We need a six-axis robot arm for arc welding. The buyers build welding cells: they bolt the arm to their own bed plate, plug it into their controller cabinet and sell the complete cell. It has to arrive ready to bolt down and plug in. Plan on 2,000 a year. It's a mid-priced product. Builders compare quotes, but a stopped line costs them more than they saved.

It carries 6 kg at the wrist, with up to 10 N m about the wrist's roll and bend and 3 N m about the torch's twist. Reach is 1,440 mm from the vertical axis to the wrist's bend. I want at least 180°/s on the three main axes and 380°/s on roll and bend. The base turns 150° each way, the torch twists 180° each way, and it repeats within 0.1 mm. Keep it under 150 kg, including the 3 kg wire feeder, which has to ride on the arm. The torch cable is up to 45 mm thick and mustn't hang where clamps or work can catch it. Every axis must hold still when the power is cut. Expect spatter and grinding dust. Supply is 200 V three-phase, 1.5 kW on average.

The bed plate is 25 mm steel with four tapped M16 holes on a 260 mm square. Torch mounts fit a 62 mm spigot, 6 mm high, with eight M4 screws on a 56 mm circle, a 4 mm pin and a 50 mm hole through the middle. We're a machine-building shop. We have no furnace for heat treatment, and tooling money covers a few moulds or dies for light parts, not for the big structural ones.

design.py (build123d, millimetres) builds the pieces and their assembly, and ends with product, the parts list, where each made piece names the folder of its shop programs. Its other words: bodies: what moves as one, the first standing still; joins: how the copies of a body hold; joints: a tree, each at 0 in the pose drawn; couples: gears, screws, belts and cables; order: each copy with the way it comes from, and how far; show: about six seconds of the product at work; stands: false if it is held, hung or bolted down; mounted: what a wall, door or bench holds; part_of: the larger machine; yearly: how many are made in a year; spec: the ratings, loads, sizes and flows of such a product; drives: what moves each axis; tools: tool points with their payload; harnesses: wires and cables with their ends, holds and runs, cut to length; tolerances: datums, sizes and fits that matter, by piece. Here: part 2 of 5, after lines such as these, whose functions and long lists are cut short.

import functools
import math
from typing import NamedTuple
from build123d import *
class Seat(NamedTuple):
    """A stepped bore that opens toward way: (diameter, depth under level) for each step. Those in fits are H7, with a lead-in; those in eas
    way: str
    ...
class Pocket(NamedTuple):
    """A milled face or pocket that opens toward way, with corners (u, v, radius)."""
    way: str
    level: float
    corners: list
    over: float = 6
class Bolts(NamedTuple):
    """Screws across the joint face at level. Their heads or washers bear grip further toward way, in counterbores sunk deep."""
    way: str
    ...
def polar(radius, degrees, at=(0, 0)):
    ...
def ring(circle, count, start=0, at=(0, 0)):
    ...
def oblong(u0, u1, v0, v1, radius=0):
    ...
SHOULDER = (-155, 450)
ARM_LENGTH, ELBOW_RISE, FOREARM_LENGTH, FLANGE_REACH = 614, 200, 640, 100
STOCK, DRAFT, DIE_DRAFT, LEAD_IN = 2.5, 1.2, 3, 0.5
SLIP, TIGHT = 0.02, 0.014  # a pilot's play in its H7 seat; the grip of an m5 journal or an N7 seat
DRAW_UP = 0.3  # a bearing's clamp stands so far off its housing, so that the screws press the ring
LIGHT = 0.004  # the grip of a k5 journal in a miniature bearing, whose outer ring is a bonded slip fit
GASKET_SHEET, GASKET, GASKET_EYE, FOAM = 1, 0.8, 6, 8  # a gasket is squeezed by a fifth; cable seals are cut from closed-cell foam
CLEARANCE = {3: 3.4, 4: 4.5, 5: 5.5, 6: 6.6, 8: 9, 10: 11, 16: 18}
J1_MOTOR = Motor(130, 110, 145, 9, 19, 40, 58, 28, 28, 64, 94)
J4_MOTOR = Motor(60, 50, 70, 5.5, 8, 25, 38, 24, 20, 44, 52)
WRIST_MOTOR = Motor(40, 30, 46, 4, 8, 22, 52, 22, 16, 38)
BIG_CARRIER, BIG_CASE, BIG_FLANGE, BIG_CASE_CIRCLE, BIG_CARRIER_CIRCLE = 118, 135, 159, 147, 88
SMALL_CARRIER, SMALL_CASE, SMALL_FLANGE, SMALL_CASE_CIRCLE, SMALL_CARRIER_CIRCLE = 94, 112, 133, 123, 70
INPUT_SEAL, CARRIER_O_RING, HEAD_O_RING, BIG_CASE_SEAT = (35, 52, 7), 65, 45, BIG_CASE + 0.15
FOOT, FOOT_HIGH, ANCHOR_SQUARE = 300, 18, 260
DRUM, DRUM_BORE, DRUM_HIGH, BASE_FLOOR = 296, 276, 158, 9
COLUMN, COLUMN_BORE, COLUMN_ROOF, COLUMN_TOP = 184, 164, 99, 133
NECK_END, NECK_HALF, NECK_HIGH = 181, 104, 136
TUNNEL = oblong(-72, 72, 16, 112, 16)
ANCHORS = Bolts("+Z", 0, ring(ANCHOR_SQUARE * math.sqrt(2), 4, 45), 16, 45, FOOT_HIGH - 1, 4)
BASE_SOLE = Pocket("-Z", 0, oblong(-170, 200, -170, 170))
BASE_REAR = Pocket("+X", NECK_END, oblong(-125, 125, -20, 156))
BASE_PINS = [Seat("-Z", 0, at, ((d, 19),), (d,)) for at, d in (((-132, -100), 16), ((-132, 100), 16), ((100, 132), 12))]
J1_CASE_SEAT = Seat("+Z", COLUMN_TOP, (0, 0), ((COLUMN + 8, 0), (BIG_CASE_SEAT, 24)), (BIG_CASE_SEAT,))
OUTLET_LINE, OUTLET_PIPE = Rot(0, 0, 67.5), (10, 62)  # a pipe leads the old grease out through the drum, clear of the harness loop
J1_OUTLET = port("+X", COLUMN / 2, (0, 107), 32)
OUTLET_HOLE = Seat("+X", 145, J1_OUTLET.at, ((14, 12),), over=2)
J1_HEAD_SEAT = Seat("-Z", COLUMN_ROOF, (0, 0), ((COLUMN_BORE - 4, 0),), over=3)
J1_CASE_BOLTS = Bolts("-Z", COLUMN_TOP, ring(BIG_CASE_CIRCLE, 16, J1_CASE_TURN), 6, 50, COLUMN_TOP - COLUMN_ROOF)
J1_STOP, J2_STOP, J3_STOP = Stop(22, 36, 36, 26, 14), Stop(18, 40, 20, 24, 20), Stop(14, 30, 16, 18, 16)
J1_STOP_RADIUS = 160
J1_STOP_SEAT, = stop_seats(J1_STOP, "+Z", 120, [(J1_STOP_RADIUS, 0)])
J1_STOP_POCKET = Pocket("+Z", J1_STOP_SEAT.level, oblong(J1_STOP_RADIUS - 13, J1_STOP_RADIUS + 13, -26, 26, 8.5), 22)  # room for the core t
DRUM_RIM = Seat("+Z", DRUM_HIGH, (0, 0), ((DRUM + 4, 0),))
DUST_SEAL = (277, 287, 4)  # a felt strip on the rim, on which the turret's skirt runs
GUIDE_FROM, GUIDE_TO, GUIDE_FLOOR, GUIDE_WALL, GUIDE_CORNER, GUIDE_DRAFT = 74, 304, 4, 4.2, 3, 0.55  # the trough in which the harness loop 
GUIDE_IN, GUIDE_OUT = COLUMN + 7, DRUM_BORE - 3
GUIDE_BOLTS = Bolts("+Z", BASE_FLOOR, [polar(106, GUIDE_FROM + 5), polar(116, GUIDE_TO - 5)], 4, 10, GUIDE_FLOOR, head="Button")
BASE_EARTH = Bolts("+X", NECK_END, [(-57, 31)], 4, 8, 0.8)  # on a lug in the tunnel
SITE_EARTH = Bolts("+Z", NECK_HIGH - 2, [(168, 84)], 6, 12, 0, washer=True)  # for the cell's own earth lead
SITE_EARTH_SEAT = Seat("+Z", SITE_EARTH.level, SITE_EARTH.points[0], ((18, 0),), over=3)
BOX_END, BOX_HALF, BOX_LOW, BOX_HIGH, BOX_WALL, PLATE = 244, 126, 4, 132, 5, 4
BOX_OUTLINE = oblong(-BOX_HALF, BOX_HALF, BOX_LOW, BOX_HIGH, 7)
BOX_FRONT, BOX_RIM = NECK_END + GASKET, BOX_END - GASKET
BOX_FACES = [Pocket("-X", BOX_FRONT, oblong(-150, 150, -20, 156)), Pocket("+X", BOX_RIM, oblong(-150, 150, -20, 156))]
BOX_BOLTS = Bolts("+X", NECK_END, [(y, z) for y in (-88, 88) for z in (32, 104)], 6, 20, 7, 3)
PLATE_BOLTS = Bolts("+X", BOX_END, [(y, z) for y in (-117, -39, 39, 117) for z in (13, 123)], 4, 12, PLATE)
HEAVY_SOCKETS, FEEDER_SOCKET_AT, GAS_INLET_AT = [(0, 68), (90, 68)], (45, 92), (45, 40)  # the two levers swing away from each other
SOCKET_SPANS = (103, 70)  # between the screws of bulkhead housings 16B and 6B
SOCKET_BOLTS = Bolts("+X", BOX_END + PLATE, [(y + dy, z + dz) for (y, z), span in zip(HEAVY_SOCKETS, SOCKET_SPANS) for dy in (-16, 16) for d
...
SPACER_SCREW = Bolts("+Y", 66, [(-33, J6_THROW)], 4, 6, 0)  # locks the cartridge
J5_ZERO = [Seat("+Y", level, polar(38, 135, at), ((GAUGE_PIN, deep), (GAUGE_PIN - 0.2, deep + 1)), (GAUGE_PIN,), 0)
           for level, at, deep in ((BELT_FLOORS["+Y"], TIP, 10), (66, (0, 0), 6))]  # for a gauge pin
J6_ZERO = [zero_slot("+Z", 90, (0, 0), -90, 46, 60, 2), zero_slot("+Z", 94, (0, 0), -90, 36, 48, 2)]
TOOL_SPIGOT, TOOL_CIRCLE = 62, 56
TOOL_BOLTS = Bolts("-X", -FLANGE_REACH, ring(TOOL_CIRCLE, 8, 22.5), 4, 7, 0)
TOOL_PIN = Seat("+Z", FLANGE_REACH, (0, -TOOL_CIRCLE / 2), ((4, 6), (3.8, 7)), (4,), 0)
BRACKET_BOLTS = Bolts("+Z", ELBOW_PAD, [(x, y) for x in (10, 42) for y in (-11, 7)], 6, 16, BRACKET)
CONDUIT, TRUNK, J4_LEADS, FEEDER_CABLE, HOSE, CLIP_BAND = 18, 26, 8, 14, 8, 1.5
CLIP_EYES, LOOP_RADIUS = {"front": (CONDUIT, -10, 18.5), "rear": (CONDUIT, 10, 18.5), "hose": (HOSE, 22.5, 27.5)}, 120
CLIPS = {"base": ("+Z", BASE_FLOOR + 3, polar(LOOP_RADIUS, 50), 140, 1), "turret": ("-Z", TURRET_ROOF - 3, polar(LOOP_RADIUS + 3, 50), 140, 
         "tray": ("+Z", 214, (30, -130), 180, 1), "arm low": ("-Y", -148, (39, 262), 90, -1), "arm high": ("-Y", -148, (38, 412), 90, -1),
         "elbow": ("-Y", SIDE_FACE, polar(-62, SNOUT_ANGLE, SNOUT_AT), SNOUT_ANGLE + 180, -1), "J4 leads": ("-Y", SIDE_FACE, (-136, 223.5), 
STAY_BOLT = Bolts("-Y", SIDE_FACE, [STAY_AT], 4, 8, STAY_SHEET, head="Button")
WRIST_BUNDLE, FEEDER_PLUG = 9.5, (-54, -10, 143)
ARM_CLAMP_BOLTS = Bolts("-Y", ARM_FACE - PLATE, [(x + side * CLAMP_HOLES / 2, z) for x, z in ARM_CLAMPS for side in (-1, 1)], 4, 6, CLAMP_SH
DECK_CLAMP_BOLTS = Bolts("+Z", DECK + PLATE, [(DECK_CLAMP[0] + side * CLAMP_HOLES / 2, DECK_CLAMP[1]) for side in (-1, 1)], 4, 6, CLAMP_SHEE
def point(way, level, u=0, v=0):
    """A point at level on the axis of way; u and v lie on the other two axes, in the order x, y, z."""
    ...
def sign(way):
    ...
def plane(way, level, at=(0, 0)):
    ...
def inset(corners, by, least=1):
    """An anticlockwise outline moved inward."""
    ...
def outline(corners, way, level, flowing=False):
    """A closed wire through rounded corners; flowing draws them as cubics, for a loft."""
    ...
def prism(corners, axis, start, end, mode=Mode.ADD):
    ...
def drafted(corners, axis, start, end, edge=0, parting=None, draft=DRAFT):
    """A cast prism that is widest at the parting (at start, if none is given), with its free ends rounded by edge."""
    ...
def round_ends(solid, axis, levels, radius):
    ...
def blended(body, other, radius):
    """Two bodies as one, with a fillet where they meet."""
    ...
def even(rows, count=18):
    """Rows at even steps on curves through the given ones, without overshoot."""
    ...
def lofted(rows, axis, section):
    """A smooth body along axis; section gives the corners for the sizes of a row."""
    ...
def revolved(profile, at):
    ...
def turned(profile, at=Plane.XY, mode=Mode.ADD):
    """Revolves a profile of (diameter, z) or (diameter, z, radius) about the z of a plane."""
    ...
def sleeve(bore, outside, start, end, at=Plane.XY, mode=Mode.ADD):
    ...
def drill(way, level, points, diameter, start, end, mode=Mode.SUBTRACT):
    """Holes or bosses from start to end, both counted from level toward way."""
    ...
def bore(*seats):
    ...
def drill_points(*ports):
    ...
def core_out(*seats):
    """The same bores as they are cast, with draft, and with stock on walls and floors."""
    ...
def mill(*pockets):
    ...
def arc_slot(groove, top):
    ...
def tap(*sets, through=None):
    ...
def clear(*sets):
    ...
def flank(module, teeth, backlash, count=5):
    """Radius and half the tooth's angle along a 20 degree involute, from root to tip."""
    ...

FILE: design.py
def toothed(sides):
    """A closed outline through tooth flanks, each a list of points."""
    edges = []
    for side, following in zip(sides, sides[1:] + sides[:1]):
        edges += [Edge.make_spline(side), Edge.make_line(side[-1], following[0])]
    return Wire(edges)


def cut_teeth(module, teeth, backlash, start, end):
    """Spur teeth about z from start to end, with a tooth on +x."""
    curve = list(flank(module, teeth, backlash))
    sides = [[Vector(*polar(radius, 360 * k / teeth + hand * math.degrees(half)), start) for radius, half in curve[::-hand]] for k in range(teeth) for hand in (-1, 1)]
    gaps = Face(Wire.make_circle(module * (teeth / 2 + 2), Plane.XY.offset(start)), [toothed(sides)])
    extrude(gaps, end - start, dir=(0, 0, 1), mode=Mode.SUBTRACT)


def clip_plane(name):
    """The seat of a cable clip, with the cable along x and the screw toward +y, or toward +x in the base and turret."""
    way, level, at, heading, side = CLIPS[name]
    normal, along = point(way, sign(way)), point(way, 0, *polar(1, heading))
    return Plane(point(way, level, *at), x_dir=point(way, 0, *polar(side, heading + 90)).cross(normal) if side else -along, z_dir=normal)


def clip_screw(name):
    return (20, 0) if name in ("base", "turret") else (0, 10) if name == "J4 leads" else (13, 23)


def clip_bolt(name):
    way, level = CLIPS[name][:2]
    place = tuple(clip_plane(name).from_local_coords(clip_screw(name)))
    return Bolts(way, level, [tuple(value for axis, value in zip("XYZ", place) if axis != way[1])], 4, 8, CLIP_BAND, head="Button")


# ---------------------------------------------------------------- Castings
@functools.cache
def base_casting():
    with BuildPart() as base:
        add(drafted(oblong(-FOOT / 2, FOOT / 2, -FOOT / 2, FOOT / 2, 18), "Z", -STOCK, FOOT_HIGH, 3))
        drum = revolved([(0, -STOCK), (DRUM - 2, -STOCK), (DRUM - 8, DRUM_HIGH + STOCK, 2), (0, DRUM_HIGH + STOCK)], Plane.XY)
        add(blended(drum, drafted(oblong(40, NECK_END + 5, -NECK_HALF, NECK_HALF, 10), "Z", -STOCK, NECK_HIGH, 6), 5))
        cove = revolved([(DRUM - 10, FOOT_HIGH - 2), (DRUM + 24, FOOT_HIGH - 2), (DRUM - 2, FOOT_HIGH + 0.5, 8), (DRUM - 7, FOOT_HIGH + 16), (DRUM - 10, FOOT_HIGH + 16)], Plane.XY)
        add(cove & drafted(oblong(-FOOT / 2 + 3.2, FOOT / 2 - 3.2, -FOOT / 2 + 3.2, FOOT / 2 - 3.2, 18), "Z", 0, 40))
        # room for the harness loop round the reducer's column
        turned([(COLUMN + 4, BASE_FLOOR, 6), (DRUM_BORE + 2, BASE_FLOOR, 6), (DRUM_BORE - 3, 170), (0, 170), (0, COLUMN_TOP + STOCK), (COLUMN, COLUMN_TOP + STOCK)], mode=Mode.SUBTRACT)
        turned([(0, -5), (COLUMN_BORE + 2, -5), (COLUMN_BORE, COLUMN_ROOF - STOCK, 1.5), (0, COLUMN_ROOF - STOCK)], mode=Mode.SUBTRACT)
        prism(TUNNEL, "X", 100, 200, Mode.SUBTRACT)
        prism(oblong(96, 160, -94, 94, 12), "Z", 20, 118, Mode.SUBTRACT)
        prism(oblong(J1_STOP_RADIUS - 21, NECK_END + STOCK, -32, 32, 8), "Z", J1_STOP_SEAT.level - J1_STOP.seated - 6, 125)  # boss of the stop
        prism(oblong(-76, -46, 12, 42, 8), "X", 158, NECK_END + STOCK, Mode.ADD)  # earth lug
        clip_pad("base")
        core_out(J1_CASE_SEAT)
    return base.part


def clip_pad(name, deep=6):
    x, y = clip_screw(name)
    add(Solid.extrude(Face(outline(oblong(-10, x + 8, -9, y + 8, 4), "+Z", 0)), (0, 0, -deep)).moved(clip_plane(name).location))


def make_base():
    with BuildPart() as base:
        add(base_casting())
        mill(BASE_SOLE, BASE_REAR, J1_ZERO[0], J1_STOP_POCKET)
        bore(J1_CASE_SEAT, J1_HEAD_SEAT, J1_STOP_SEAT, SITE_EARTH_SEAT, DRUM_RIM, *BASE_PINS)
        with Locations(OUTLET_LINE):
            bore(J1_OUTLET, OUTLET_HOLE)
            drill_points(J1_OUTLET)
        clear(ANCHORS, J1_CASE_BOLTS)
        tap(BOX_BOLTS, BASE_EARTH, SITE_EARTH)
        tap(GUIDE_BOLTS, through=BASE_FLOOR)
        tap(clip_bolt("base"), through=13)
    return base.part


@functools.cache
def connector_box_casting():
    with BuildPart() as box:
        add(drafted(BOX_OUTLINE, "X", BOX_RIM + STOCK, BOX_FRONT - STOCK))
        add(drafted(inset(BOX_OUTLINE, BOX_WALL, 4), "X", BOX_RIM + STOCK, NECK_END + 8, 2), mode=Mode.SUBTRACT)
        for at in PLATE_BOLTS.points:
            turned([(0, 0), (14.5, 0), (12, BOX_RIM + STOCK - NECK_END), (0, BOX_RIM + STOCK - NECK_END)], plane("+X", NECK_END, at))
        add(drafted(TUNNEL, "X", NECK_END + 9, NECK_END - 4, draft=2), mode=Mode.SUBTRACT)
    return box.part


def make_connector_box():
    with BuildPart() as box:
        add(connector_box_casting())
        mill(*BOX_FACES)
        clear(BOX_BOLTS)
        tap(PLATE_BOLTS)
    return box.part


def leg_section(front, rear, near, far, near_radius, far_radius):
    return [(front, near, near_radius), (rear, near, 10), (rear, far, 6), (front, far, far_radius)]


def leg_room(front, rear, near, far, near_radius, far_radius):
    return [(front + 14, -50, 0.6 * near_radius), (rear + 25, -50, 8), (rear + 25, far - 13, 6), (front + 14, far - 13, far_radius - 12)]


def under(line, floor):
    """All that lies between a floor and a line of (x, z, radius)."""
    return Solid.extrude(Face(outline([*line, (line[-1][0], floor, 0), (line[0][0], floor, 0)], "+Y", -200)), (0, 400, 0))


def dome():
    return Solid.make_loft([Wire.make_circle(radius, Plane((x, y, z))) for z, x, y, radius in even(DOME_ROWS, 10)])


def flared(corners, floor, draft):
    """The tray, or the channel in it, from its floor up."""
    top = inset(corners, (TRAY_TOP - floor) * math.tan(math.radians(draft)))
    return Solid.make_loft([outline(corners, "+Z", floor), outline([(x - TRAY_FLARE * (x < 0), y, r) for x, y, r in top], "+Z", TRAY_TOP)], ruled=True)


@functools.cache
def turret_casting():
    shoulder = plane("+Y", 0, SHOULDER)
    channel = round_ends(flared(CHANNEL, TRAY_FLOOR, 0), "Z", [TRAY_FLOOR], 3)
    with BuildPart() as hollow:
        add(lofted(even(LEG_ROWS, 12), "Z", leg_room))
        prism(oblong(-300, 100, -100, 200), "Z", 150, TRAY_FLOOR + 6, Mode.SUBTRACT)
        prism(LEG_WEB, "Z", 150, 500, Mode.SUBTRACT)
        prism(LEG_ROOF, "X", -300, 60, Mode.SUBTRACT)
        roof, web = hollow.faces().sort_by(Axis.Z)[-1], hollow.faces().filter_by(Axis.X)[0]
        fillet([*roof.edges(), web.edges().sort_by(Axis.Y)[0]], LEG_BLEND)
    with BuildPart() as lug:
        prism(SLING_LUG, "Z", TRAY_LOW, SHELF)
        prism(SLING_LUG_SIDE, "X", -130, -30, Mode.INTERSECT)
        fillet([e for e in lug.edges() if abs((e % 0.5).Z) < 0.5], 3)
    with BuildPart() as tray:
        add(flared(TRAY, TRAY_LOW, DRAFT) & under(TRAY_RIM, SKIRT_LOW))
        add(channel, mode=Mode.SUBTRACT)
        fillet([e for e in tray.edges() if e.bounding_box().min.Z > SHELF - 4 and abs((e % 0.5).Y) < 0.9999], 3)
    with BuildPart() as leg_and_collar:
        add(dome() & under(DOME_TOP, SKIRT_LOW))
        prism(oblong(-180, 120, -56, 160), "Z", SKIRT_LOW, 350, Mode.SUBTRACT)
        add(lofted(even(LEG_ROWS, 12), "Z", leg_section))
        fillet(leg_and_collar.edges(Select.NEW).group_by(Axis.Z)[-1], LEG_BLEND)
    with BuildPart() as turret:
        turned([(0, SKIRT_LOW), (SKIRT - 2, SKIRT_LOW, 3), (SKIRT, TRAY_LOW), (SKIRT - 3, SHELF, 12), (0, SHELF)])
        add(channel, mode=Mode.SUBTRACT)
        add(blended(tray.part, lug.part - channel, 7))
        add(Solid.make_loft([outline(oblong(-148, 146, -148, 146, 145), "+Z", SKIRT_LOW + 2), outline(TRAY_CHIN, "+Z", TRAY_LOW)], ruled=True))
        add(leg_and_collar.part)
        # cradle for the shoulder motor, relieved round its seat
        prism([(J2_MOTOR_FACE + 1, 366, 22), (170, 330, 0), (170, 500, 0), (J2_MOTOR_FACE + 1, 500, 0)], "X", -300, 60, Mode.SUBTRACT)
        turned([(0, J2_MOTOR_FACE + 0.5), (CHEEK - 4, J2_MOTOR_FACE + 0.5, 4), (CHEEK, 40), (0, 40)], shoulder, Mode.SUBTRACT)
        add(hollow.part, mode=Mode.SUBTRACT)
        turned([(0, CHEEK_OUT - STOCK), (CHEEK + 8, CHEEK_OUT - STOCK), (CHEEK, J2_MOTOR_FACE + 2, 5), (0, J2_MOTOR_FACE + 2)], shoulder)
        # stop dog, with a flared root and a rib that runs up into the leg
        dog = [(J1_DOG / 2, DOG_LOW, 2), (J1_DOG / 2, SKIRT_LOW - 4, 4), (J1_DOG / 2 + 4, SKIRT_LOW + 1, 0)]
        prism(dog + [(-y, z, r) for y, z, r in dog[::-1]], "X", DOG_OUT + 0.5, DOG_IN)
        prism([(DOG_OUT, -19, 8), (-136, -46, 2), (-136, 46, 2), (DOG_OUT, 19, 8)], "Z", SKIRT_LOW, TRAY_FLOOR + 5)
        sleeve(DUST_SEAL[0] - 4, DUST_SEAL[1] + 3, SKIRT_LOW - STOCK, SKIRT_LOW + 1)
        # cable tower, motor well and the roof of the harness loop
        add(drafted(TOWER, "Z", DECK - 6, TOWER_TOP, 6))
        prism(inset(TOWER, 8, 4), "Z", DECK - 10, TOWER_TOP - 7, Mode.SUBTRACT)
        prism(MOTOR_WINDOW, "X", 60, 90, Mode.SUBTRACT)
        prism(FEEDER_WINDOW, "Y", 90, 112, Mode.SUBTRACT)
        turned([(0, 150), (DUST_SEAL[0], 150), (DUST_SEAL[0], 166), (284, 174), (284, TURRET_ROOF, 5), (210, TURRET_ROOF, 3), (208, HUB_SEAT_Z - STOCK), (165, HUB_SEAT_Z - STOCK),
                (165, TRAY_FLOOR - 2), (WELL - 6, TRAY_FLOOR - 2), (WELL, 352, 20), (128, 384), (0, 384)], mode=Mode.SUBTRACT)
        prism(TRAY_WINDOW, "Z", TURRET_ROOF - 2, TRAY_FLOOR + 4, Mode.SUBTRACT)
        sleeve(WELL - 2, 206, HUB_SEAT_Z, TRAY_FLOOR + 9)
        clip_pad("turret")
        clip_pad("tray", 12)
        drill("+Z", 0, DECK_BOLTS.points, 12, TRAY_FLOOR - 1, DECK + 2, Mode.ADD)
        drill("+Z", 0, LIFTING_HOLES[2].points, 24, DECK - 26, DECK + 2, Mode.ADD)
        drill("-Y", CHEEK_OUT, [seat.at for seat in J2_STOP_SEATS], 32, -J2_STOP.seated - 7, 1, Mode.ADD)
        core_out(J2_CARRIER_SEAT)
    return turret.part


def make_turret():
    with BuildPart() as turret:
        add(turret_casting())
        mill(DECK_FACE, J1_ZERO[1], J2_ZERO[0])
        bore(J1_HUB_SEAT, SKIRT_FACE, J2_CARRIER_SEAT, J2_MOTOR_SEAT, J2_OUTLET, *LIFTING_SEATS, *J2_STOP_SPOTS)
        bore(*J2_STOP_SEATS)
        clear(J2_CARRIER_BOLTS)
        tap(LIFTING_HOLES[0], through=20)
        tap(J1_HUB_BOLTS, J2_MOTOR_BOLTS, DECK_BOLTS, *LIFTING_HOLES[1:], clip_bolt("turret"), clip_bolt("tray"))
        with Locations(TRAY_WALL):
            tap(TRAY_WALL_BOLTS)
    return turret.part


def arm_section(front, rear, out, inner, floor):
    lean = (inner - out) * math.tan(math.radians(1.5))
    return [(front + lean, out, 6), (rear - lean, out, 6), (rear, inner, 14), (front, inner, 14)]


def arm_channel(front, rear, out, inner, floor):
    return [(front + ARM_WALL, -200, 2), (rear - ARM_WALL, -200, 2), (rear - ARM_WALL - 2, floor, 8), (front + ARM_WALL + 2, floor, 8)]


def arm_room(front, rear, out, inner, floor):
    return oblong(front + ARM_WALL + 1, rear - ARM_WALL - 1, floor + ARM_WALL, inner - ARM_WALL, 6)


def stop_boss(angle):
    """A boss for a stop core, which runs out from the arm's head."""
    return [(*polar(v, angle + 90, polar(u, angle, (0, ARM_LENGTH))), r) for u, v, r in ((54, -17, 12), (J3_STOP_RADIUS + 12, -11, 12), (J3_STOP_RADIUS + 12, 11, 12), (54, 17, 12))]


@functools.cache
def lower_arm_casting():
    rows = list(even(ARM_ROWS, 19))
    with BuildPart() as arm:
        add(lofted(rows, "Z", arm_section))
        add(lofted(rows, "Z", arm_channel), mode=Mode.SUBTRACT)
        add(lofted(rows[3:16], "Z", arm_room), mode=Mode.SUBTRACT)
        turned([(0, ARM_HUB_OUT), (ARM_HUB - 3, ARM_HUB_OUT, 9), (ARM_HUB, ARM_HUB_IN, 2), (0, ARM_HUB_IN)], plane("+Y", 0))
        turned([(0, ARM_HEAD_OUT), (ARM_HEAD - 2, ARM_HEAD_OUT, 9), (ARM_HEAD, ARM_HEAD_IN, 2), (0, ARM_HEAD_IN)], plane("+Y", 0, (0, ARM_LENGTH)))
        sleeve(0, SMALL_CASE + 5, ARM_HEAD_IN - 1, ARM_HEAD_IN + STOCK, plane("+Y", 0, (0, ARM_LENGTH)))
        add(drafted(ARM_LUG, "Y", -86, ARM_HUB_IN - 1, 2))
        add(drafted(ARM_PAD, "Y", -94, ARM_HUB_IN - 1, 2, parting=-80))
        for angle in J3_STOP_ANGLES:
            add(drafted(stop_boss(angle), "Y", J3_FACE - J3_STOP.seated - 5, J3_FACE + 2, 3, parting=ARM_HUB_IN - 2))
        clip_pad("arm low")
        clip_pad("arm high")
        for at in ARM_COVER_BOLTS.points:
            turned([(0, 140), (14, 140), (11.6, 1 - ARM_FACE), (0, 1 - ARM_FACE)], plane("-Y", 0, at))
        for seat in ARM_PRINTS:
            drill(seat.way, seat.level, [seat.at], 31, -22, 1.5)
        core_out(J2_CASE_SEAT)
    return arm.part


def make_lower_arm():
    with BuildPart() as arm:
        add(lower_arm_casting())
        mill(ARM_COVER_FACE, J2_ZERO[1], J3_ZERO[0])
        bore(J2_CASE_SEAT, J3_CARRIER_SEAT, J2_INLET, J3_INLET, *ARM_PRINTS, *J3_STOP_SPOTS)
        bore(*J3_STOP_SEATS)
        clear(J2_CASE_BOLTS, J3_CARRIER_BOLTS)
        tap(ARM_COVER_BOLTS)
        tap(clip_bolt("arm low"), clip_bolt("arm high"), through=13)
    return arm.part


def neck_section(row, wall):
    """An oval across the elbow's neck, widest on the parting and highest along a ridge near its rear; with a wall, the room inside it."""
    _, front_x, front_z, rear_x, rear_z, near, far, ridge, full, near_wall = row
    forward = Vector(front_x - rear_x, 0, front_z - rear_z).normalized()
    front, rear = Vector(front_x, 0, front_z) - forward * wall, Vector(rear_x, 0, rear_z) + forward * wall

    def quarter(end, foot, y, pull):
        rise, lean = Vector(0, y, 0), (foot - end).normalized() * abs(y) * math.tan(math.radians(2 * DRAFT))
        return [end, end + (rise + lean) * pull, foot + rise + (end - foot) * pull, foot + rise]

    crest, middle, near, far = rear + forward * (ridge - wall), (front + rear) / 2, near + near_wall * wall / NECK_WALL, far - wall
    return Wire([Edge.make_bezier(*poles) for poles in (
        quarter(front, crest, near, full), quarter(rear, crest, near, 0.82)[::-1], quarter(rear, middle, far, 0.92), quarter(front, middle, far, 0.92)[::-1])])


def elbow_neck(wall=0):
    return Solid.make_loft([neck_section(row, wall) for row in list(even(NECK_ROWS, 17))[3 * bool(wall):]])

@functools.cache
def elbow_housing_casting():
    roll, joint = plane("+X", 0, ROLL_AXIS), plane("+Y", 0)
    barrel = revolved([(0, NOSE_X - 28), (BARREL, NOSE_X - 28), (BARREL, GEAR_FACE + 50), (0, GEAR_FACE + 50)], roll)
    side_box = drafted(inset(SIDE_BOX, -STOCK), "Y", -0.5, SIDE_FACE - STOCK, draft=1)
    with BuildPart() as hollow:
        add(elbow_neck(NECK_WALL))
        prism([(-190, 130, 10), (-100, 130, 0), (-100, 200, 0), (-280, 200, 0), (-280, 122, 0), (-236, 122, 6), (-236, 164, 0), (-190, 164, 0)], "Y", -140, 80, Mode.SUBTRACT)
        turned([(0, -80), (206, -80), (206, -43, 6), (150, -43, 8), (150, 8, 4), (178, 12, 4), (178, 40), (0, 40)], joint, Mode.SUBTRACT)
    with BuildPart() as elbow:
        add(blended(barrel, side_box, 10))
        add(elbow_neck())
        turned([(0, ELBOW_NEAR), (ELBOW_COLLAR - 1, ELBOW_NEAR, 2), (ELBOW_COLLAR, J3_TRACK.level + 5, 8), (ELBOW_HUB - 1.5, -30, 24), (ELBOW_HUB, 0), (ELBOW_HUB - 1.5, ELBOW_FAR + 0.5, 4),
                (0, ELBOW_FAR + 0.5)], joint)
        add(drafted(FEEDER_SEAT, "Y", -26, 24, 6, parting=0))
        mill(GEAR_FACE_CUT._replace(level=GEAR_FACE + STOCK, over=60), Pocket("-X", NOSE_X - STOCK, oblong(-100, 100, 80, 300), 40))
        # room for the wrist harness loop, and the hollow neck that leads to the elbow motor
        turned([(0, LOOP_FRONT), (LOOP_ROOM, LOOP_FRONT, 6), (LOOP_ROOM, LOOP_REAR + 3, 6), (0, LOOP_REAR + 3)], roll, Mode.SUBTRACT)
        turned([(0, GEAR_FACE - 50), (LOOP_ROOM - 2, GEAR_FACE - 50, 3), (LOOP_ROOM - 2, GEAR_FACE - 15, 3), (0, GEAR_FACE - 15)], plane("+X", 0, (0, ELBOW_RISE + 1.5)), Mode.SUBTRACT)
        prism(oblong(LOOP_FRONT + 8, LOOP_REAR - 1, 150, 240, 12), "Y", -150, -20, Mode.SUBTRACT)
        prism(oblong(-222, LOOP_REAR - 5, 138, 252, 10), "Y", -118, -30, Mode.SUBTRACT)
        prism(oblong(-128, -44, 141, 251, 12), "X", GEAR_FACE - 50, GEAR_FACE - 15, Mode.SUBTRACT)
        add(hollow.part, mode=Mode.SUBTRACT)
        core_out(J3_CASE_SEAT, GEAR_SEAT, PINION_SEAT)
        drill("+Y", ELBOW_FAR, [NECK_GROMMET.at], 19, -12, 3)
        sleeve(0, 105, NOSE_X - 5, LOOP_FRONT + 1, roll, Mode.SUBTRACT)
        sleeve(0, 68, LOOP_REAR - 1, GEAR_FACE, roll, Mode.SUBTRACT)
    return elbow.part


def make_elbow_housing():
    with BuildPart() as elbow:
        add(elbow_housing_casting())
        mill(*ELBOW_FACES, GEAR_FACE_CUT, J3_ZERO[1])
        bore(J3_CASE_SEAT, J3_MOTOR_SEAT, NOSE_SEAT, STOP_TAIL_SEAT, GEAR_SEAT, PINION_SEAT, NECK_GROMMET, J3_OUTLET, *GEAR_DOWEL_SEATS)
        bore(ROLL_INLET, ROLL_OUTLET)
        drill_points(ROLL_INLET, ROLL_OUTLET)
        add(arc_slot(J3_RECESS, J3_MOTOR_FACE), mode=Mode.SUBTRACT)
        add(arc_slot(J3_TRACK, J3_FACE - 2), mode=Mode.SUBTRACT)
        tap(J3_CASE_BOLTS, J3_MOTOR_BOLTS, RETAINER_BOLTS, GEAR_COVER_BOLTS, HOOD_BOLTS, BRACKET_BOLTS, STAY_BOLT, clip_bolt("elbow"), clip_bolt("J4 leads"))
    return elbow.part


SNOUT = Plane(point("-Y", SIDE_FACE, *SNOUT_AT), x_dir=point("-Y", 0, *polar(1, SNOUT_ANGLE)), z_dir=(0, -1, 0)).location


def hood(wall):
    """The elbow cover's outside, or with a wall the room in it."""
    levels = ((HOOD_BASE, -0.3, SIDE_FACE + STOCK + max(wall, 0)), (HOOD_BASE, 0, SIDE_FACE - 9), (HOOD_CROWN, 0, HOOD_TOP + wall))
    body = Solid.make_loft([outline(inset(corners, wall + draft, 3), "+Y", level) for corners, draft, level in levels], ruled=True)
    return round_ends(body, "Y", [HOOD_TOP + wall], 2 if wall > 0 else 4)


@functools.cache
def elbow_cover_casting():
    with BuildPart() as room:
        add(hood(HOOD_WALL))
        for at, boss in zip(HOOD_BOLTS.points, (15, 15, 21, 21)):
            turned([(0, -10), (boss - 1, -10), (boss + 2, 50), (0, 50)], plane("-Y", SIDE_FACE, at), Mode.SUBTRACT)
        add(drafted(oblong(-11, 20, -21.5, 32, 5), "Z", -8, 38, 3).moved(SNOUT))
        add(drafted(oblong(-135, -110, 206, 236, 5), "Y", SIDE_FACE + 8, SIDE_FACE - 20, 3))  # way to the J4 motor
    with BuildPart() as cover:
        add(hood(0))
        add(hood(-SNOUT_STEP) & drafted(oblong(SNOUT_SEAM, 30, -50, 60, 5), "Z", -8, 60).moved(SNOUT))  # collar round the conduits' mouth
        add(room.part, mode=Mode.SUBTRACT)
    return cover.part


def make_elbow_cover():
    with BuildPart() as cover:
        add(elbow_cover_casting())
        mill(HOOD_SOLE)
        bore(HOOD_NOTCH)
        clear(HOOD_BOLTS)
    return cover.part


def belt_pockets():
    """The near pocket keeps close to its belt, and leaves the prong a broad lower chord."""
    whole = inset(FOREARM_SIDE, RIM, 8.5)
    near = [whole[0], (-608, -34.5, 14), (-590, -10, 14), (-470, 17, 100), *whole[2:]]
    return [Pocket(way, level, corners, 10) for (way, level), corners in zip(BELT_FLOORS.items(), (near, whole))]


def motor_pockets():
    return [Pocket(way, level, [(x + u + math.copysign(2, u), z + v, r) for u, v, r in inset(MOTOR_PLATE, -1)], 13) for way, level, (x, z) in WRIST_MOTORS]


@functools.cache
def forearm_casting():
    with BuildPart() as forearm:
        add(drafted(inset(FOREARM_SIDE, -1.6), "Y", NEAR_FACE - STOCK, FAR_FACE + STOCK, parting=0, draft=1.1))
        add(lofted(even(CHIN_ROWS, 12), "X", lambda half, low, high, radius: oblong(-half, half, low, high, radius)))
        prism(FORK, "Z", -90, 110, Mode.SUBTRACT)
        add(Solid.make_loft([outline(oblong(1 - CHANNEL_HALF, half, -110, CHANNEL_ROOF, 24), "+X", x) for x, half in ((-520, 63), (-400, CHANNEL_HALF - 1), (ROOT_WALL_X - STOCK, CHANNEL_HALF - 1))], ruled=True), mode=Mode.SUBTRACT)
        sleeve(0, EAR, NEAR_PRONG - 1, J5_BOSS_FACE + 1.5, plane("+Y", 0, TIP))
        sleeve(0, FAR_BOSS, FAR_PRONG - 2, FAR_PRONG + 1, plane("+Y", 0, TIP))
        # motor room over the torch cable
        floor, rear = CHANNEL_ROOF + 5, ROOT_WALL_X + 4
        prism([(-412, floor, 8), (rear, floor, 8), (rear, 80, 8), (-380, 84, 60), (-412, 80, 8)], "Y", -46, 56, Mode.SUBTRACT)
        prism([(-456, -61, 3), (-421, -61, 4), (-421, -42, 4), (-400, -42, 2), (-400, 52, 2), (-374, 52, 2), (-374, 69, 4), (-466, 69, 3), (CROTCH_X + 7, 38, 68), (CROTCH_X + 7, -32, 68)],
              "Z", floor + 1, 70, Mode.SUBTRACT)
        prism(oblong(-335, rear - 4, floor + 2, 77, 6), "Y", -58, -40, Mode.SUBTRACT)
        for side in (-1, 1):
            prism([(-360, 26, 4), (-322, -3, 10), (-292, -3, 6), (-292, 26, 6)], "Y", side * (CHANNEL_HALF + 7), side * 100, Mode.SUBTRACT)
        for way, level, (x, z) in WRIST_MOTORS:
            prism(oblong(x - 23, x + 23, z - 21.5, z + 21.5, 4), "Y", 0, sign(way) * 100, Mode.SUBTRACT)
            prism(oblong(x - 17, x + 17, z - 19, z + 19, 6), "Y", 0, -sign(way) * 100, Mode.SUBTRACT)
        for pocket in belt_pockets():
            mill(pocket._replace(level=pocket.level + sign(pocket.way) * STOCK, corners=inset(pocket.corners, STOCK), over=12))
        sleeve(0, 55, -100, 100, plane("+Y", 0, TIP), Mode.SUBTRACT)
        sleeve(0, CABLE_BORE - 2 * STOCK, ROOT_WALL_X - 5, ROOT_X + 5, plane("+X", 0), Mode.SUBTRACT)
    return forearm.part


def make_forearm():
    with BuildPart() as forearm:
        add(forearm_casting())
        mill(*FOREARM_FACES, *belt_pockets(), *motor_pockets(), ROOT_FACE, J4_ZERO[1])
        bore(ROOT_SEAT, J5_HOUSING_SEAT, TRUNNION_SEAT, J5_ZERO[0], *ROOT_ACCESS_SEATS)
        bore(ROOT_PIN_SEAT)
        sleeve(0, EAR + 2, J5_BOSS_FACE, J5_BOSS_FACE + 4, plane("+Y", 0, TIP), Mode.SUBTRACT)
        sleeve(0, FAR_BOSS_CUT, FAR_PRONG - 4, FAR_PRONG, plane("+Y", 0, TIP), Mode.SUBTRACT)
        prism(ROOT_SLOT, "X", ROOT_X + 1, ROOT_X - 16, Mode.SUBTRACT)
        add(arc_slot(STOP_GROOVE, ROOT_X + 1), mode=Mode.SUBTRACT)
        clear(ROOT_BOLTS, ROOT_TOP_BOLTS, J5_HOUSING_BOLTS)
        tap(NEAR_COVER_BOLTS, FAR_COVER_BOLTS, FOREARM_EARTH, *MOTOR_PLATE_BOLTS)
    return forearm.part


@functools.cache
def wrist_body_casting():
    tool, far = plane("+X", 0), J6_EAR_FACE - 2
    with BuildPart() as wrist:
        turned([(0, WRIST_BARREL[0][1]), *WRIST_BARREL, (0, WRIST_BARREL[-1][1])], tool)
        turned([(0, NEAR_EAR), (EAR - 2.5, NEAR_EAR, 2), (EAR, 0), (EAR - 3, far, 2), (0, far)], plane("+Y", 0))
        turned([(0, -68), (PINION_BOSS, -68, 14), (PINION_BOSS, -30), (0, -30)], plane("+X", 0, (PINION_Y, 0)))
        add(drafted(oblong(-27, 41, -27, 27, 26.5), "Y", far - 2, J6_EAR_FACE + 2))  # pad under the trunnion and over the bevel gears' room
        prism(oblong(-41.5, 80, -CABLE_GAP / 2 - 0.5, CABLE_GAP / 2 + 0.5, 8), "Z", -80, 80, Mode.SUBTRACT)
        for side in (-1, 1):  # pockets in the inner face of the gear ear
            prism([(x, side * z, r) for x, z, r in ((-33, 22, 3), (33, 22, 3), (16, 39, 30), (-16, 39, 30))], "Y", 20, 54, Mode.SUBTRACT)
        core_out(OUTPUT_SEAT, J5_EAR_SEAT)
        sleeve(0, CABLE_GAP - 2 * STOCK, -60, -40, tool, Mode.SUBTRACT)
    return wrist.part


def make_wrist_body():
    with BuildPart() as wrist:
        add(wrist_body_casting())
        mill(WRIST_FACE)
        bore(OUTPUT_SEAT, PINION_BORE, J5_EAR_SEAT, J6_EAR_SEAT, J5_ZERO[1], *J6_PORTS)
        bore(*WRIST_SPOTS)
        tap(J5_OUTPUT_BOLTS, TRUNNION_BOLTS, BEARING_RING_BOLTS, BEVEL_VENTS)
        tap(SPACER_SCREW, through=11)
    return wrist.part


def side_cover_room(bolts):
    """The room for the belt in a side cover, between the bosses of its screws."""
    rim, deep = bolts.level + sign(bolts.way) * GASKET, SIDE_COVER - SIDE_COVER_WALL
    room = drafted(inset(FOREARM_SIDE, SIDE_COVER_RIM), "Y", rim, rim + sign(bolts.way) * deep, 1.5, draft=DIE_DRAFT)
    return room - [revolved([(0, -1), (12, -1), (13, deep + 1), (0, deep + 1)], plane(bolts.way, rim, at)) for at in bolts.points]


def side_cover(bolts):
    rim, seat = (bolts.level + sign(bolts.way) * out for out in (GASKET, bolts.grip))
    edge, notch = outline(FOREARM_SIDE, "+Y", 0), drafted(SCREW_NOTCH, "Y", rim + sign(bolts.way) * (SIDE_COVER + 1), seat, draft=DIE_DRAFT)
    with BuildPart() as cover:
        add(drafted(FOREARM_SIDE, "Y", rim, rim + sign(bolts.way) * SIDE_COVER, 3, draft=DIE_DRAFT))
        add(side_cover_room(bolts), mode=Mode.SUBTRACT)
        for screw in (point("+Y", 0, *at) for at in bolts.points):
            outward = edge.closest_points(screw)[0] - screw
            add(notch.moved(Pos(screw) * Rot(0, -math.degrees(math.atan2(outward.Z, outward.X)), 0)), mode=Mode.SUBTRACT)
        clear(bolts)
    return cover.part


def make_near_cover():
    return side_cover(NEAR_COVER_BOLTS)


def make_far_cover():
    return side_cover(FAR_COVER_BOLTS)


# ---------------------------------------------------------------- Turned pieces
class Turning(NamedTuple):
    """From z = start: (diameter, z where it ends) for each step outside and inside."""
    start: float
    outside: tuple
    inside: tuple = ()


def pulley_diameter(teeth):
    return teeth * BELT_PITCH / math.pi - 2 * PITCH_LINE


J1_MOTOR_FLANGE = Turning(J1_FACE - 3, ((206, HUB_SEAT_Z), (169.8, J1_MOTOR_FACE)), ((BIG_CARRIER, J1_FACE), (48, 192), (INPUT_SEAL[1], 200), (J1_MOTOR.pilot, J1_MOTOR_FACE)))
ROLL_SHAFT = Turning(ROOT_X - 2.5, ((62 - SLIP, ROOT_X), (NOSE_SEAL[0], NOSE_X + 2), (ROLL_BEARING[0] - WARM_SLIP, CLAMP_X - DRAW_UP), (CHAMBER_SEAL[0], ROLL_TEETH_X),
                                    (REAR_BEARING[0] + TIGHT, SHAFT_END_X)), ((SHAFT_BORE + 0.4, SHAFT_END_X - 3), (CABLE_BORE, SHAFT_END_X)))
ROLL_CLIPS = (ROLL_CLIP_X, GEAR_FACE - 2.65)  # behind the gear and before the rear bearing
ROLL_GROOVES = [(62, x, 2.65) for x in ROLL_CLIPS]  # diameter, start, width; DIN 471
ROLL_CLAMP = Turning(CLAMP_X, ((105, COLLAR_X),), ((CHAMBER_SEAL[0] + 0.2, COLLAR_X),))
J4_ECCENTRIC = Turning(GEAR_FACE + 0.1, ((J4_BUSH - SLIP, J4_MOTOR_FACE - 0.1),), ((J4_MOTOR.pilot, J4_MOTOR_FACE - 0.1),))
J6_ECCENTRIC = Turning(18, ((J6_BUSH - SLIP, 47),), ((PINION_BEARING[1] + SLIP, 46), (16.5, 47)))
J4_NOTCHES, J6_NOTCHES = Pocket("+Z", J4_MOTOR_FACE - 1.6, oblong(-32, 32, -2, 2, 1.6), 2), Pocket("-Z", 19.5, oblong(-16, 16, -2, 2, 1.6), 2)  # for the key that turns them
ROLL_RETAINER = Turning(NOSE_X - 8, ((BARREL, NOSE_X - DRAW_UP), (ROLL_BEARING[1] - SLIP, NOSE_X + 2)), ((NOSE_SEAL[1], NOSE_X - 2), (110, NOSE_X + 2)))
ROLL_GEAR = Turning(ROLL_TEETH_X, ((ROLL_MODULE * (ROLL_GEAR_TEETH + 2), ROLL_TEETH_X + ROLL_TEETH_WIDE), (79, ROLL_CLIP_X)), ((REAR_BEARING[0] + TIGHT + SLIP, ROLL_CLIP_X),))
ROLL_PINION = Turning(ROLL_TEETH_X - 1, ((ROLL_MODULE * (ROLL_PINION_TEETH + 2), J4_OUTPUT_X - 3), (38, J4_OUTPUT_X), (10 - SLIP, J4_OUTPUT_X + 3)))
INPUT_SHAFT = Turning(-20.7, ((INPUT_BEARING[0] + LIGHT, 0), (8.6, 0.6), (10.6, 2), (8 - SLIP, 9.8)))
J5_HOUSING = Turning(53, ((24, 56.3), (62 - SLIP, 65), (82, 68), (26, 70)), ((INPUT_BEARING[1] + SLIP, 69), (15, 70)))
TRUNNION = Turning(63, ((TRUNNION_PILOT - SLIP, J6_EAR_FACE), (TRUNNION_BEARING[0] + TIGHT, 78), (54, 80)), ((INPUT_BEARING[1] + SLIP, J6_INPUT_Y), (15, 80)))
J5_CLIP_GROOVE, J6_CLIP_GROOVE = ((20, abs(y) - INPUT_STACK - 1.1, 1.1) for y in (J5_INPUT_Y, J6_INPUT_Y))  # DIN 472
J5_PULLEY, J6_PULLEY = (Turning(2, ((rim, 3), (pulley_diameter(teeth), 10)), ((8, 10),)) for rim, teeth in ((J5_RIM, J5_TEETH), (J6_RIM, J6_TEETH)))
PINION_SHAFT = Turning(6.7, ((WHEEL_SEAT, 20.2), (PINION_BEARING[0] + LIGHT, 46), (10.6, 50.5), (SPUR_MODULE * (PINION_TEETH + 2), 59.5)))
PINION_SPACER = Turning(26, ((PINION_BEARING[1] - 0.1, 40),), ((15.5, 40),))
PINION_SLEEVE = Turning(26, ((10.8, 40),), ((PINION_BEARING[0] + 0.1, 40),))
RING_GEAR = Turning(42.5, ((BORE_SEAL[0], 51), (SPUR_MODULE * (RING_TEETH + 2), 59), (75, 64), (FLANGE_BEARING[0] - SLIP, 65.7)), ((CABLE_BORE, 65.7),))
BEARING_RING = Turning(64.5, ((96 - SLIP, DRAW_UP - WRIST_FRONT), (112, 90)), ((FLANGE_BEARING[1], 84), (FLANGE_SEAL[1], 90)))
TOOL_FLANGE = Turning(66, ((FLANGE_BEARING[0] + TIGHT, 84), (FLANGE_SEAL[0], 90.5), (88, 94), (TOOL_SPIGOT, FLANGE_REACH)), ((CABLE_BORE, FLANGE_REACH),))
SHAFT_FLAT, GROOVE_RADIUS, GROOVE_DEEP = 2.5, 1, 1.3
GEAR_END_BOLT = Bolts("-Z", INPUT_SHAFT.start, [(0, 0)], 3, 6, 0.7, head="Button")
PULLEY_END_BOLT = Bolts("+Z", INPUT_SHAFT.outside[-1][1], [(0, 0)], 3, 6, 1, head="Button")
WHEEL_END_BOLT = GEAR_END_BOLT._replace(level=PINION_SHAFT.start, grip=PINION_SHAFT.start - WHEEL_TOE + LARGE_WASHER[2])
PULLEY_KEYSEAT = Pocket("+X", 2.8, oblong(-1, 1, 3.3, 9.3, 0.99), 2)
ROLL_KEYSEAT = Pocket("+X", 29.5, oblong(-4, 4, ROLL_KEY_X - 11, ROLL_KEY_X + 11, 3.99), 4)
INPUT_FLAT = Pocket("+X", SHAFT_FLAT, oblong(-9, 9, -26, -INPUT_STACK, 3.2), 1)
WHEEL_KEYSEAT = Pocket("+X", WHEEL_SEAT / 2 - 1.2, oblong(-1, 1, WHEEL_KEY_Z - 5, WHEEL_KEY_Z + 5, 0.99), 2)


def stepped(start, steps, inward):
    """The line along the steps of a turned face, each standing edge broken as a lead-in."""
    line, beside = [], [None, *(d for d, _ in steps), None]
    for k, (diameter, end) in enumerate(steps):
        for z, other, way in ((start, beside[k], 1), (end, beside[k + 2], -1)):
            stands = other is None or (diameter - other) * inward > 0
            edge = min(LEAD_IN if diameter > 30 else 0.3, (end - start) / 3)
            line += [(diameter - 2 * edge * inward, z), (diameter, z + way * edge)][::way] if stands else [(diameter, z)]
        start = end
    return line


def lathe(piece):
    inside = stepped(piece.start, piece.inside, -1) or [(0, piece.start), (0, piece.outside[-1][1])]
    turned(stepped(piece.start, piece.outside, 1) + inside[::-1])


def upright(bolts, way, at=(0, 0)):
    """The same screws, seen from a turned piece whose z points toward way."""
    own = plane(way, 0, at)
    places = [own.to_local_coords(point(bolts.way, bolts.level, *p)) for p in bolts.points]
    return bolts._replace(way="+Z" if bolts.way == way else "-Z", level=places[0].Z, points=[(p.X, p.Y) for p in places])


def bore_groove(diameter, start, width):
    sleeve(0, diameter, start, start + width, mode=Mode.SUBTRACT)


def core_shape(stop):
    """A stop's core, and the thread in its end by which it is pulled."""
    return Turning(-stop.seated, ((stop.core - 2 * SLIP, stop.free),)), Bolts("+Z", stop.free, [(0, 0)], 5, 6, 0)


def stop_core(stop):
    shape, thread = core_shape(stop)
    with BuildPart() as core:
        lathe(shape)
        tap(thread)
    return core.part


def stop_buffer(stop):
    with BuildPart() as buffer:
        sleeve(stop.core, stop.across, stop.free - stop.high, stop.free)
    return buffer.part


def make_base_stop_core():
    return stop_core(J1_STOP)


def make_stop_core():
    return stop_core(J2_STOP)


def make_elbow_stop_core():
    return stop_core(J3_STOP)


def make_base_stop_buffer():
    return stop_buffer(J1_STOP)


def make_stop_buffer():
    return stop_buffer(J2_STOP)


def make_elbow_stop_buffer():
    return stop_buffer(J3_STOP)


def make_j1_motor_flange():
    with BuildPart() as flange:
        lathe(J1_MOTOR_FLANGE)
        clear(J1_HUB_BOLTS, J1_CARRIER_BOLTS)
        tap(J1_MOTOR_BOLTS)
        bore(J1_GALLERY)
        bore(J1_INLET)
    return flange.part


def make_roll_shaft():
    with BuildPart() as shaft:
        lathe(ROLL_SHAFT)
        for diameter, start, width in ROLL_GROOVES:
            sleeve(diameter, diameter + 4, start, start + width, mode=Mode.SUBTRACT)
        mill(ROLL_KEYSEAT)
        tap(upright(ROOT_BOLTS, "+X"), upright(ROOT_TOP_BOLTS, "+X"))
        bore(HUB_PIN_SEAT)
        tap(upright(ROLL_CLAMP_BOLTS, "+X"), through=CLAMP_X - ROOT_X)
        prism(HUB_SLOT, "Z", ROOT_X - 1, CLAMP_X + 1, Mode.SUBTRACT)
    return shaft.part


def make_roll_clamp_ring():
    """It clamps the inner ring of the crossed roller bearing."""
    with BuildPart() as clamp:
        lathe(ROLL_CLAMP)
        clear(upright(ROLL_CLAMP_BOLTS, "+X"))
        prism(WIRE_SLOT, "Z", CLAMP_X, COLLAR_X, Mode.SUBTRACT)
    return clamp.part


def off_centre(shape, throw, *ways):
    """The first bore of an eccentric, as it opens toward each of ways."""
    diameter, floor = shape.inside[0]
    return [Seat(way, floor if way == "+Z" else shape.start, (0, throw), ((diameter, floor - shape.start),), (diameter,), 0) for way in ways]


def rough_bored(shape):
    return shape._replace(inside=((round(shape.inside[0][0]) - 0.6, shape.inside[0][1]), *shape.inside[1:]))


J4_BORES, J6_BORES = off_centre(J4_ECCENTRIC, -J4_THROW, "+Z", "-Z"), off_centre(J6_ECCENTRIC, J6_THROW, "-Z")


def eccentric(shape, bores, notches):
    with BuildPart() as bush:
        lathe(rough_bored(shape))
        for seat in bores:
            bore(seat)
        mill(notches)
    return bush.part


def make_eccentric_bush():
    return eccentric(J4_ECCENTRIC, J4_BORES, J4_NOTCHES)


def make_pinion_cartridge():
    return eccentric(J6_ECCENTRIC, J6_BORES, J6_NOTCHES)


def make_guide_tube():
    with BuildPart() as tube:
        sleeve(CABLE_BORE, SHAFT_BORE, ROOT_X - 2.5, SHAFT_END_X - 3)
    return tube.part


def make_roll_retainer():
    with BuildPart() as retainer:
        lathe(ROLL_RETAINER)
        clear(upright(RETAINER_BOLTS, "+X", ROLL_AXIS))
        bore(STOP_PIN_SEAT)
        mill(J4_ZERO[0])
    return retainer.part

def make_roll_gear():
    with BuildPart() as gear:
        lathe(ROLL_GEAR)
        prism(oblong(0, ROLL_KEYSEAT.level + ROLL_KEY[1] + 0.2, -ROLL_KEY[0] / 2, ROLL_KEY[0] / 2), "Z", ROLL_TEETH_X, ROLL_CLIP_X, Mode.SUBTRACT)
        cut_teeth(ROLL_MODULE, ROLL_GEAR_TEETH, ROLL_BACKLASH, ROLL_TEETH_X, ROLL_TEETH_X + ROLL_TEETH_WIDE)
    return gear.part


def make_roll_pinion():
    with BuildPart() as pinion:
        lathe(ROLL_PINION)
        clear(upright(ROLL_PINION_BOLTS, "+X"))
        cut_teeth(ROLL_MODULE, ROLL_PINION_TEETH, ROLL_BACKLASH, ROLL_PINION.start, ROLL_PINION.outside[0][1])
    return pinion.part


def make_input_shaft():
    with BuildPart() as shaft:
        lathe(INPUT_SHAFT)
        mill(PULLEY_KEYSEAT, INPUT_FLAT)
        tap(GEAR_END_BOLT, PULLEY_END_BOLT)
    return shaft.part


def make_j5_input_housing():
    with BuildPart() as housing:
        lathe(J5_HOUSING)
        bore_groove(*J5_CLIP_GROOVE)
        clear(upright(J5_HOUSING_BOLTS, "-Y", TIP)._replace(level=65, grip=3))
    return housing.part


def make_wrist_trunnion():
    with BuildPart() as trunnion:
        lathe(TRUNNION)
        bore_groove(*J6_CLIP_GROOVE)
        clear(upright(TRUNNION_BOLTS, "+Y"))
    return trunnion.part


def cut_grooves(teeth, start, end):
    # HTD 3M grooves, with the round bottom and the straight flanks of a 2 mm cutter
    with BuildSketch(Plane.XY.offset(start), mode=Mode.PRIVATE) as grooves:
        with PolarLocations(pulley_diameter(teeth) / 2 - GROOVE_DEEP + 2, teeth):
            SlotOverall(4, 2 * GROOVE_RADIUS)
    extrude(grooves.sketch, end - start, mode=Mode.SUBTRACT)


def driven_pulley(blank, teeth):
    with BuildPart() as pulley:
        lathe(blank)
        prism(oblong(0, 5, -1, 1), "Z", blank.start, blank.outside[1][1], Mode.SUBTRACT)
        cut_grooves(teeth, blank.outside[0][1], blank.outside[1][1])
    return pulley.part


def make_j5_pulley():
    return driven_pulley(J5_PULLEY, J5_TEETH)


def make_j6_pulley():
    return driven_pulley(J6_PULLEY, J6_TEETH)


def make_pinion_shaft():
    with BuildPart() as shaft:
        lathe(PINION_SHAFT)
        mill(WHEEL_KEYSEAT)
        tap(WHEEL_END_BOLT)
        cut_teeth(SPUR_MODULE, PINION_TEETH, SPUR_BACKLASH, PINION_SHAFT.outside[-2][1], PINION_SHAFT.outside[-1][1])
    return shaft.part


def make_pinion_spacer():
    with BuildPart() as spacer:
        lathe(PINION_SPACER)
    return spacer.part


def make_pinion_sleeve():
    """The bevel wheel's screw clamps both inner rings through this sleeve."""
    with BuildPart() as part:
        lathe(PINION_SLEEVE)
    return part.part


def make_ring_gear():
    with BuildPart() as gear:
        lathe(RING_GEAR)
        clear(upright(RING_GEAR_BOLTS, "-X"))
        cut_teeth(SPUR_MODULE, RING_TEETH, SPUR_BACKLASH, RING_GEAR.outside[0][1], RING_GEAR.outside[1][1])
    return gear.part


def make_flange_housing():
    with BuildPart() as housing:
        lathe(BEARING_RING)
        clear(upright(BEARING_RING_BOLTS, "-X"))
        mill(J6_ZERO[0])
    return housing.part


def make_tool_flange():
    with BuildPart() as flange:
        lathe(TOOL_FLANGE)
        tap(upright(RING_GEAR_BOLTS, "-X"), upright(TOOL_BOLTS, "-X"))
        bore(TOOL_PIN)
        mill(J6_ZERO[1])
    return flange.part


# ---------------------------------------------------------------- Milled, cut and bent pieces
def make_gear_cover():
    with BuildPart() as cover:
        prism(GEAR_COVER, "X", GEAR_FACE, GEAR_FACE + GEAR_COVER_THICK)
        bore(REAR_BEARING_SEAT, J4_REDUCER_SEAT, J4_MOTOR_SEAT, *COVER_DOWEL_SEATS, *J4_PORTS)
        clear(GEAR_COVER_BOLTS, J4_REDUCER_BOLTS)
        tap(J4_MOTOR_BOLTS, through=J4_MOTOR_FACE - GEAR_FACE)
    return cover.part


def make_connector_plate():
    with BuildPart() as plate:
        prism(BOX_OUTLINE, "X", BOX_END, BOX_END + PLATE)
        for (y, z), span in zip(HEAVY_SOCKETS, SOCKET_SPANS):  # cut-outs of sizes 16B and 6B
            prism(oblong(y - 17.5, y + 17.5, z - span / 2 + 10.5, z + span / 2 - 10.5, 3), "X", BOX_END, BOX_END + PLATE, Mode.SUBTRACT)
        for points, diameter in (([FEEDER_SOCKET_AT], 20), ([GAS_INLET_AT], 10), (BOARD_BOLTS.points, 4.2)):
            drill("+X", BOX_END, points, diameter, 0, PLATE)
        clear(PLATE_BOLTS)
        tap(SOCKET_BOLTS, FEEDER_SOCKET_BOLTS, EARTH_BOLT, through=PLATE)
    return plate.part


def make_turret_cover():
    with BuildPart() as cover:
        prism(TURRET_COVER, "Z", DECK, DECK + PLATE)
        clear(DECK_BOLTS, LIFTING_HOLES[2]._replace(grip=PLATE))
        tap(DECK_CLAMP_BOLTS, through=PLATE)
    return cover.part


def make_arm_cover():
    with BuildPart() as cover:
        prism(ARM_COVER, "Y", ARM_FACE, ARM_FACE - PLATE)
        clear(ARM_COVER_BOLTS)
        tap(ARM_CLAMP_BOLTS, through=PLATE)
    return cover.part


def flat_gasket(outside, window, bolts):
    """A frame with an eye round each screw"""
    with BuildPart() as gasket:
        with BuildSketch() as frame:
            add(Face(outline(outside, "+Z", 0)))
            add(Face(outline(window, "+Z", 0)), mode=Mode.SUBTRACT)
            with Locations(*bolts.points):
                Circle(GASKET_EYE)
            add(Face(outline(outside, "+Z", 0)), mode=Mode.INTERSECT)
            roots = [v for v in frame.face().inner_wires()[0].vertices() if any(abs(math.dist((v.X, v.Y), at) - GASKET_EYE) < 0.001 for at in bolts.points)]
            if roots:
                fillet(roots, 1.5)
            with Locations(*bolts.points):
                Circle(CLEARANCE[bolts.size] / 2, mode=Mode.SUBTRACT)
        extrude(amount=GASKET_SHEET, dir=(0, 0, 1))
    return gasket.part


def make_cover_gasket():
    with BuildPart() as gasket:
        prism(FOREARM_SIDE, "Z", 0, GASKET_SHEET)
        prism(inset(FOREARM_SIDE, RIM, 8.5), "Z", 0, GASKET_SHEET, Mode.SUBTRACT)
        drill("+Z", 0, SIDE_SCREWS, CLEARANCE[4], 0, GASKET_SHEET)
    return gasket.part


def make_box_gasket():
    return flat_gasket(oblong(-99, 99, 7, 127, 6), TUNNEL, BOX_BOLTS)


def make_plate_gasket():
    return flat_gasket(BOX_OUTLINE, inset(BOX_OUTLINE, BOX_WALL, 4), PLATE_BOLTS)


def make_elbow_gasket():
    return flat_gasket(HOOD_GASKET, inset(HOOD_GASKET, 6, 2), HOOD_BOLTS)


def cable_seal(corners, eyes, thick=FOAM):
    """A soft block, cut a little over its opening, with holes (diameter, u, v). The fitter slits it to each hole and closes it round the cables"""
    with BuildPart() as seal:
        prism(corners, "Z", 0, thick)
        for diameter, *at in eyes:
            drill("+Z", 0, [at], diameter, 0, thick)
    return seal.part


def make_snout_seal():
    return cable_seal(SNOUT_SEAL, CLIP_EYES.values())


def make_side_seal():
    return cable_seal(SIDE_SEAL, [(J4_LEADS, *SIDE_SEAL_LEADS), (HOSE, *SIDE_SEAL_HOSE)])


def make_tray_seal():
    _, level, (_, y), *_ = CLIPS["tray"]
    return cable_seal(oblong(CHANNEL[0][1] - 1, CHANNEL[7][1] + 1, TRAY_FLOOR, DECK + 1, 2), [(min(d, 13), y - aside, level + out) for d, aside, out in CLIP_EYES.values()])


def make_tower_seal():
    return cable_seal(inset(MOTOR_WINDOW, -0.5), MOTOR_EYES.values())


def make_feeder_cable_seal():
    return cable_seal(inset(FEEDER_WINDOW, -0.5), [(FEEDER_CABLE, *FEEDER_EYE)])


def make_deck_seal():
    """It fills the gap between the turret cover and the tower."""
    return cable_seal([(76, 93.5, 1), (149.5, 93.5, 8.5), (149.5, 150, 1), (145, 150, 1), (145, 99, 9), (76, 99, 1)], [])


def make_harness_bush():
    return cable_seal(inset(WIRE_SLOT, -0.2), [(WRIST_BUNDLE, *BUSH_AT)], BUSH_THICK)


def make_loop_guide():
    """A smooth trough that keeps the greased J1 harness loop off the cast floor, column and drum."""
    floor, parting, slope = BASE_FLOOR + GUIDE_FLOOR, BASE_FLOOR + GUIDE_CORNER, math.tan(math.radians(GUIDE_DRAFT))

    def wall(radius, inward, top, corner):
        lean = inward * (top - parting) * slope
        return [(radius + inward * 3, BASE_FLOOR, 2), (radius, parting, 0), (radius + lean, top, 0.5), (radius + inward * GUIDE_WALL - lean, top, 0.5), (radius + inward * GUIDE_WALL, floor, corner)]

    section = wall(GUIDE_OUT / 2, -1, DRUM_HIGH - 2, 4) + wall(GUIDE_IN / 2, 1, COLUMN_TOP + 1, 2)[::-1]
    with BuildPart() as guide:
        revolve(Face(outline(section, "+Y", 0)).rotate(Axis.Z, GUIDE_FROM - 2), Axis.Z, GUIDE_TO - GUIDE_FROM + 4)
        for angle, side in ((GUIDE_FROM, 1), (GUIDE_TO, -1)):
            mouth = [(side * y, z, 0) for y, z in ((-15, 0), (1, 0), (0, parting), (4, DRUM_HIGH), (-15, DRUM_HIGH))]
            add(Solid.extrude(Face(outline(mouth, "+X", COLUMN / 2 - 10)), (70, 0, 0)).rotate(Axis.Z, angle), mode=Mode.SUBTRACT)
        clear(GUIDE_BOLTS)
    return guide.part


def make_motor_plate():
    with BuildPart() as plate:
        prism(MOTOR_PLATE, "Z", 0, MOTOR_SHEET)
        with BuildSketch():
            Circle(WRIST_MOTOR.pilot / 2 + 0.15)
            with Locations(*ring(WRIST_MOTOR.circle, 4, 45)):
                Circle(CLEARANCE[4] / 2)
            with GridLocations(2 * PLATE_SLOT, 0, 2, 1):
                SlotOverall(8.5, CLEARANCE[4])  # the belt is tensioned in these slots
        extrude(amount=MOTOR_SHEET, mode=Mode.SUBTRACT)
    return plate.part
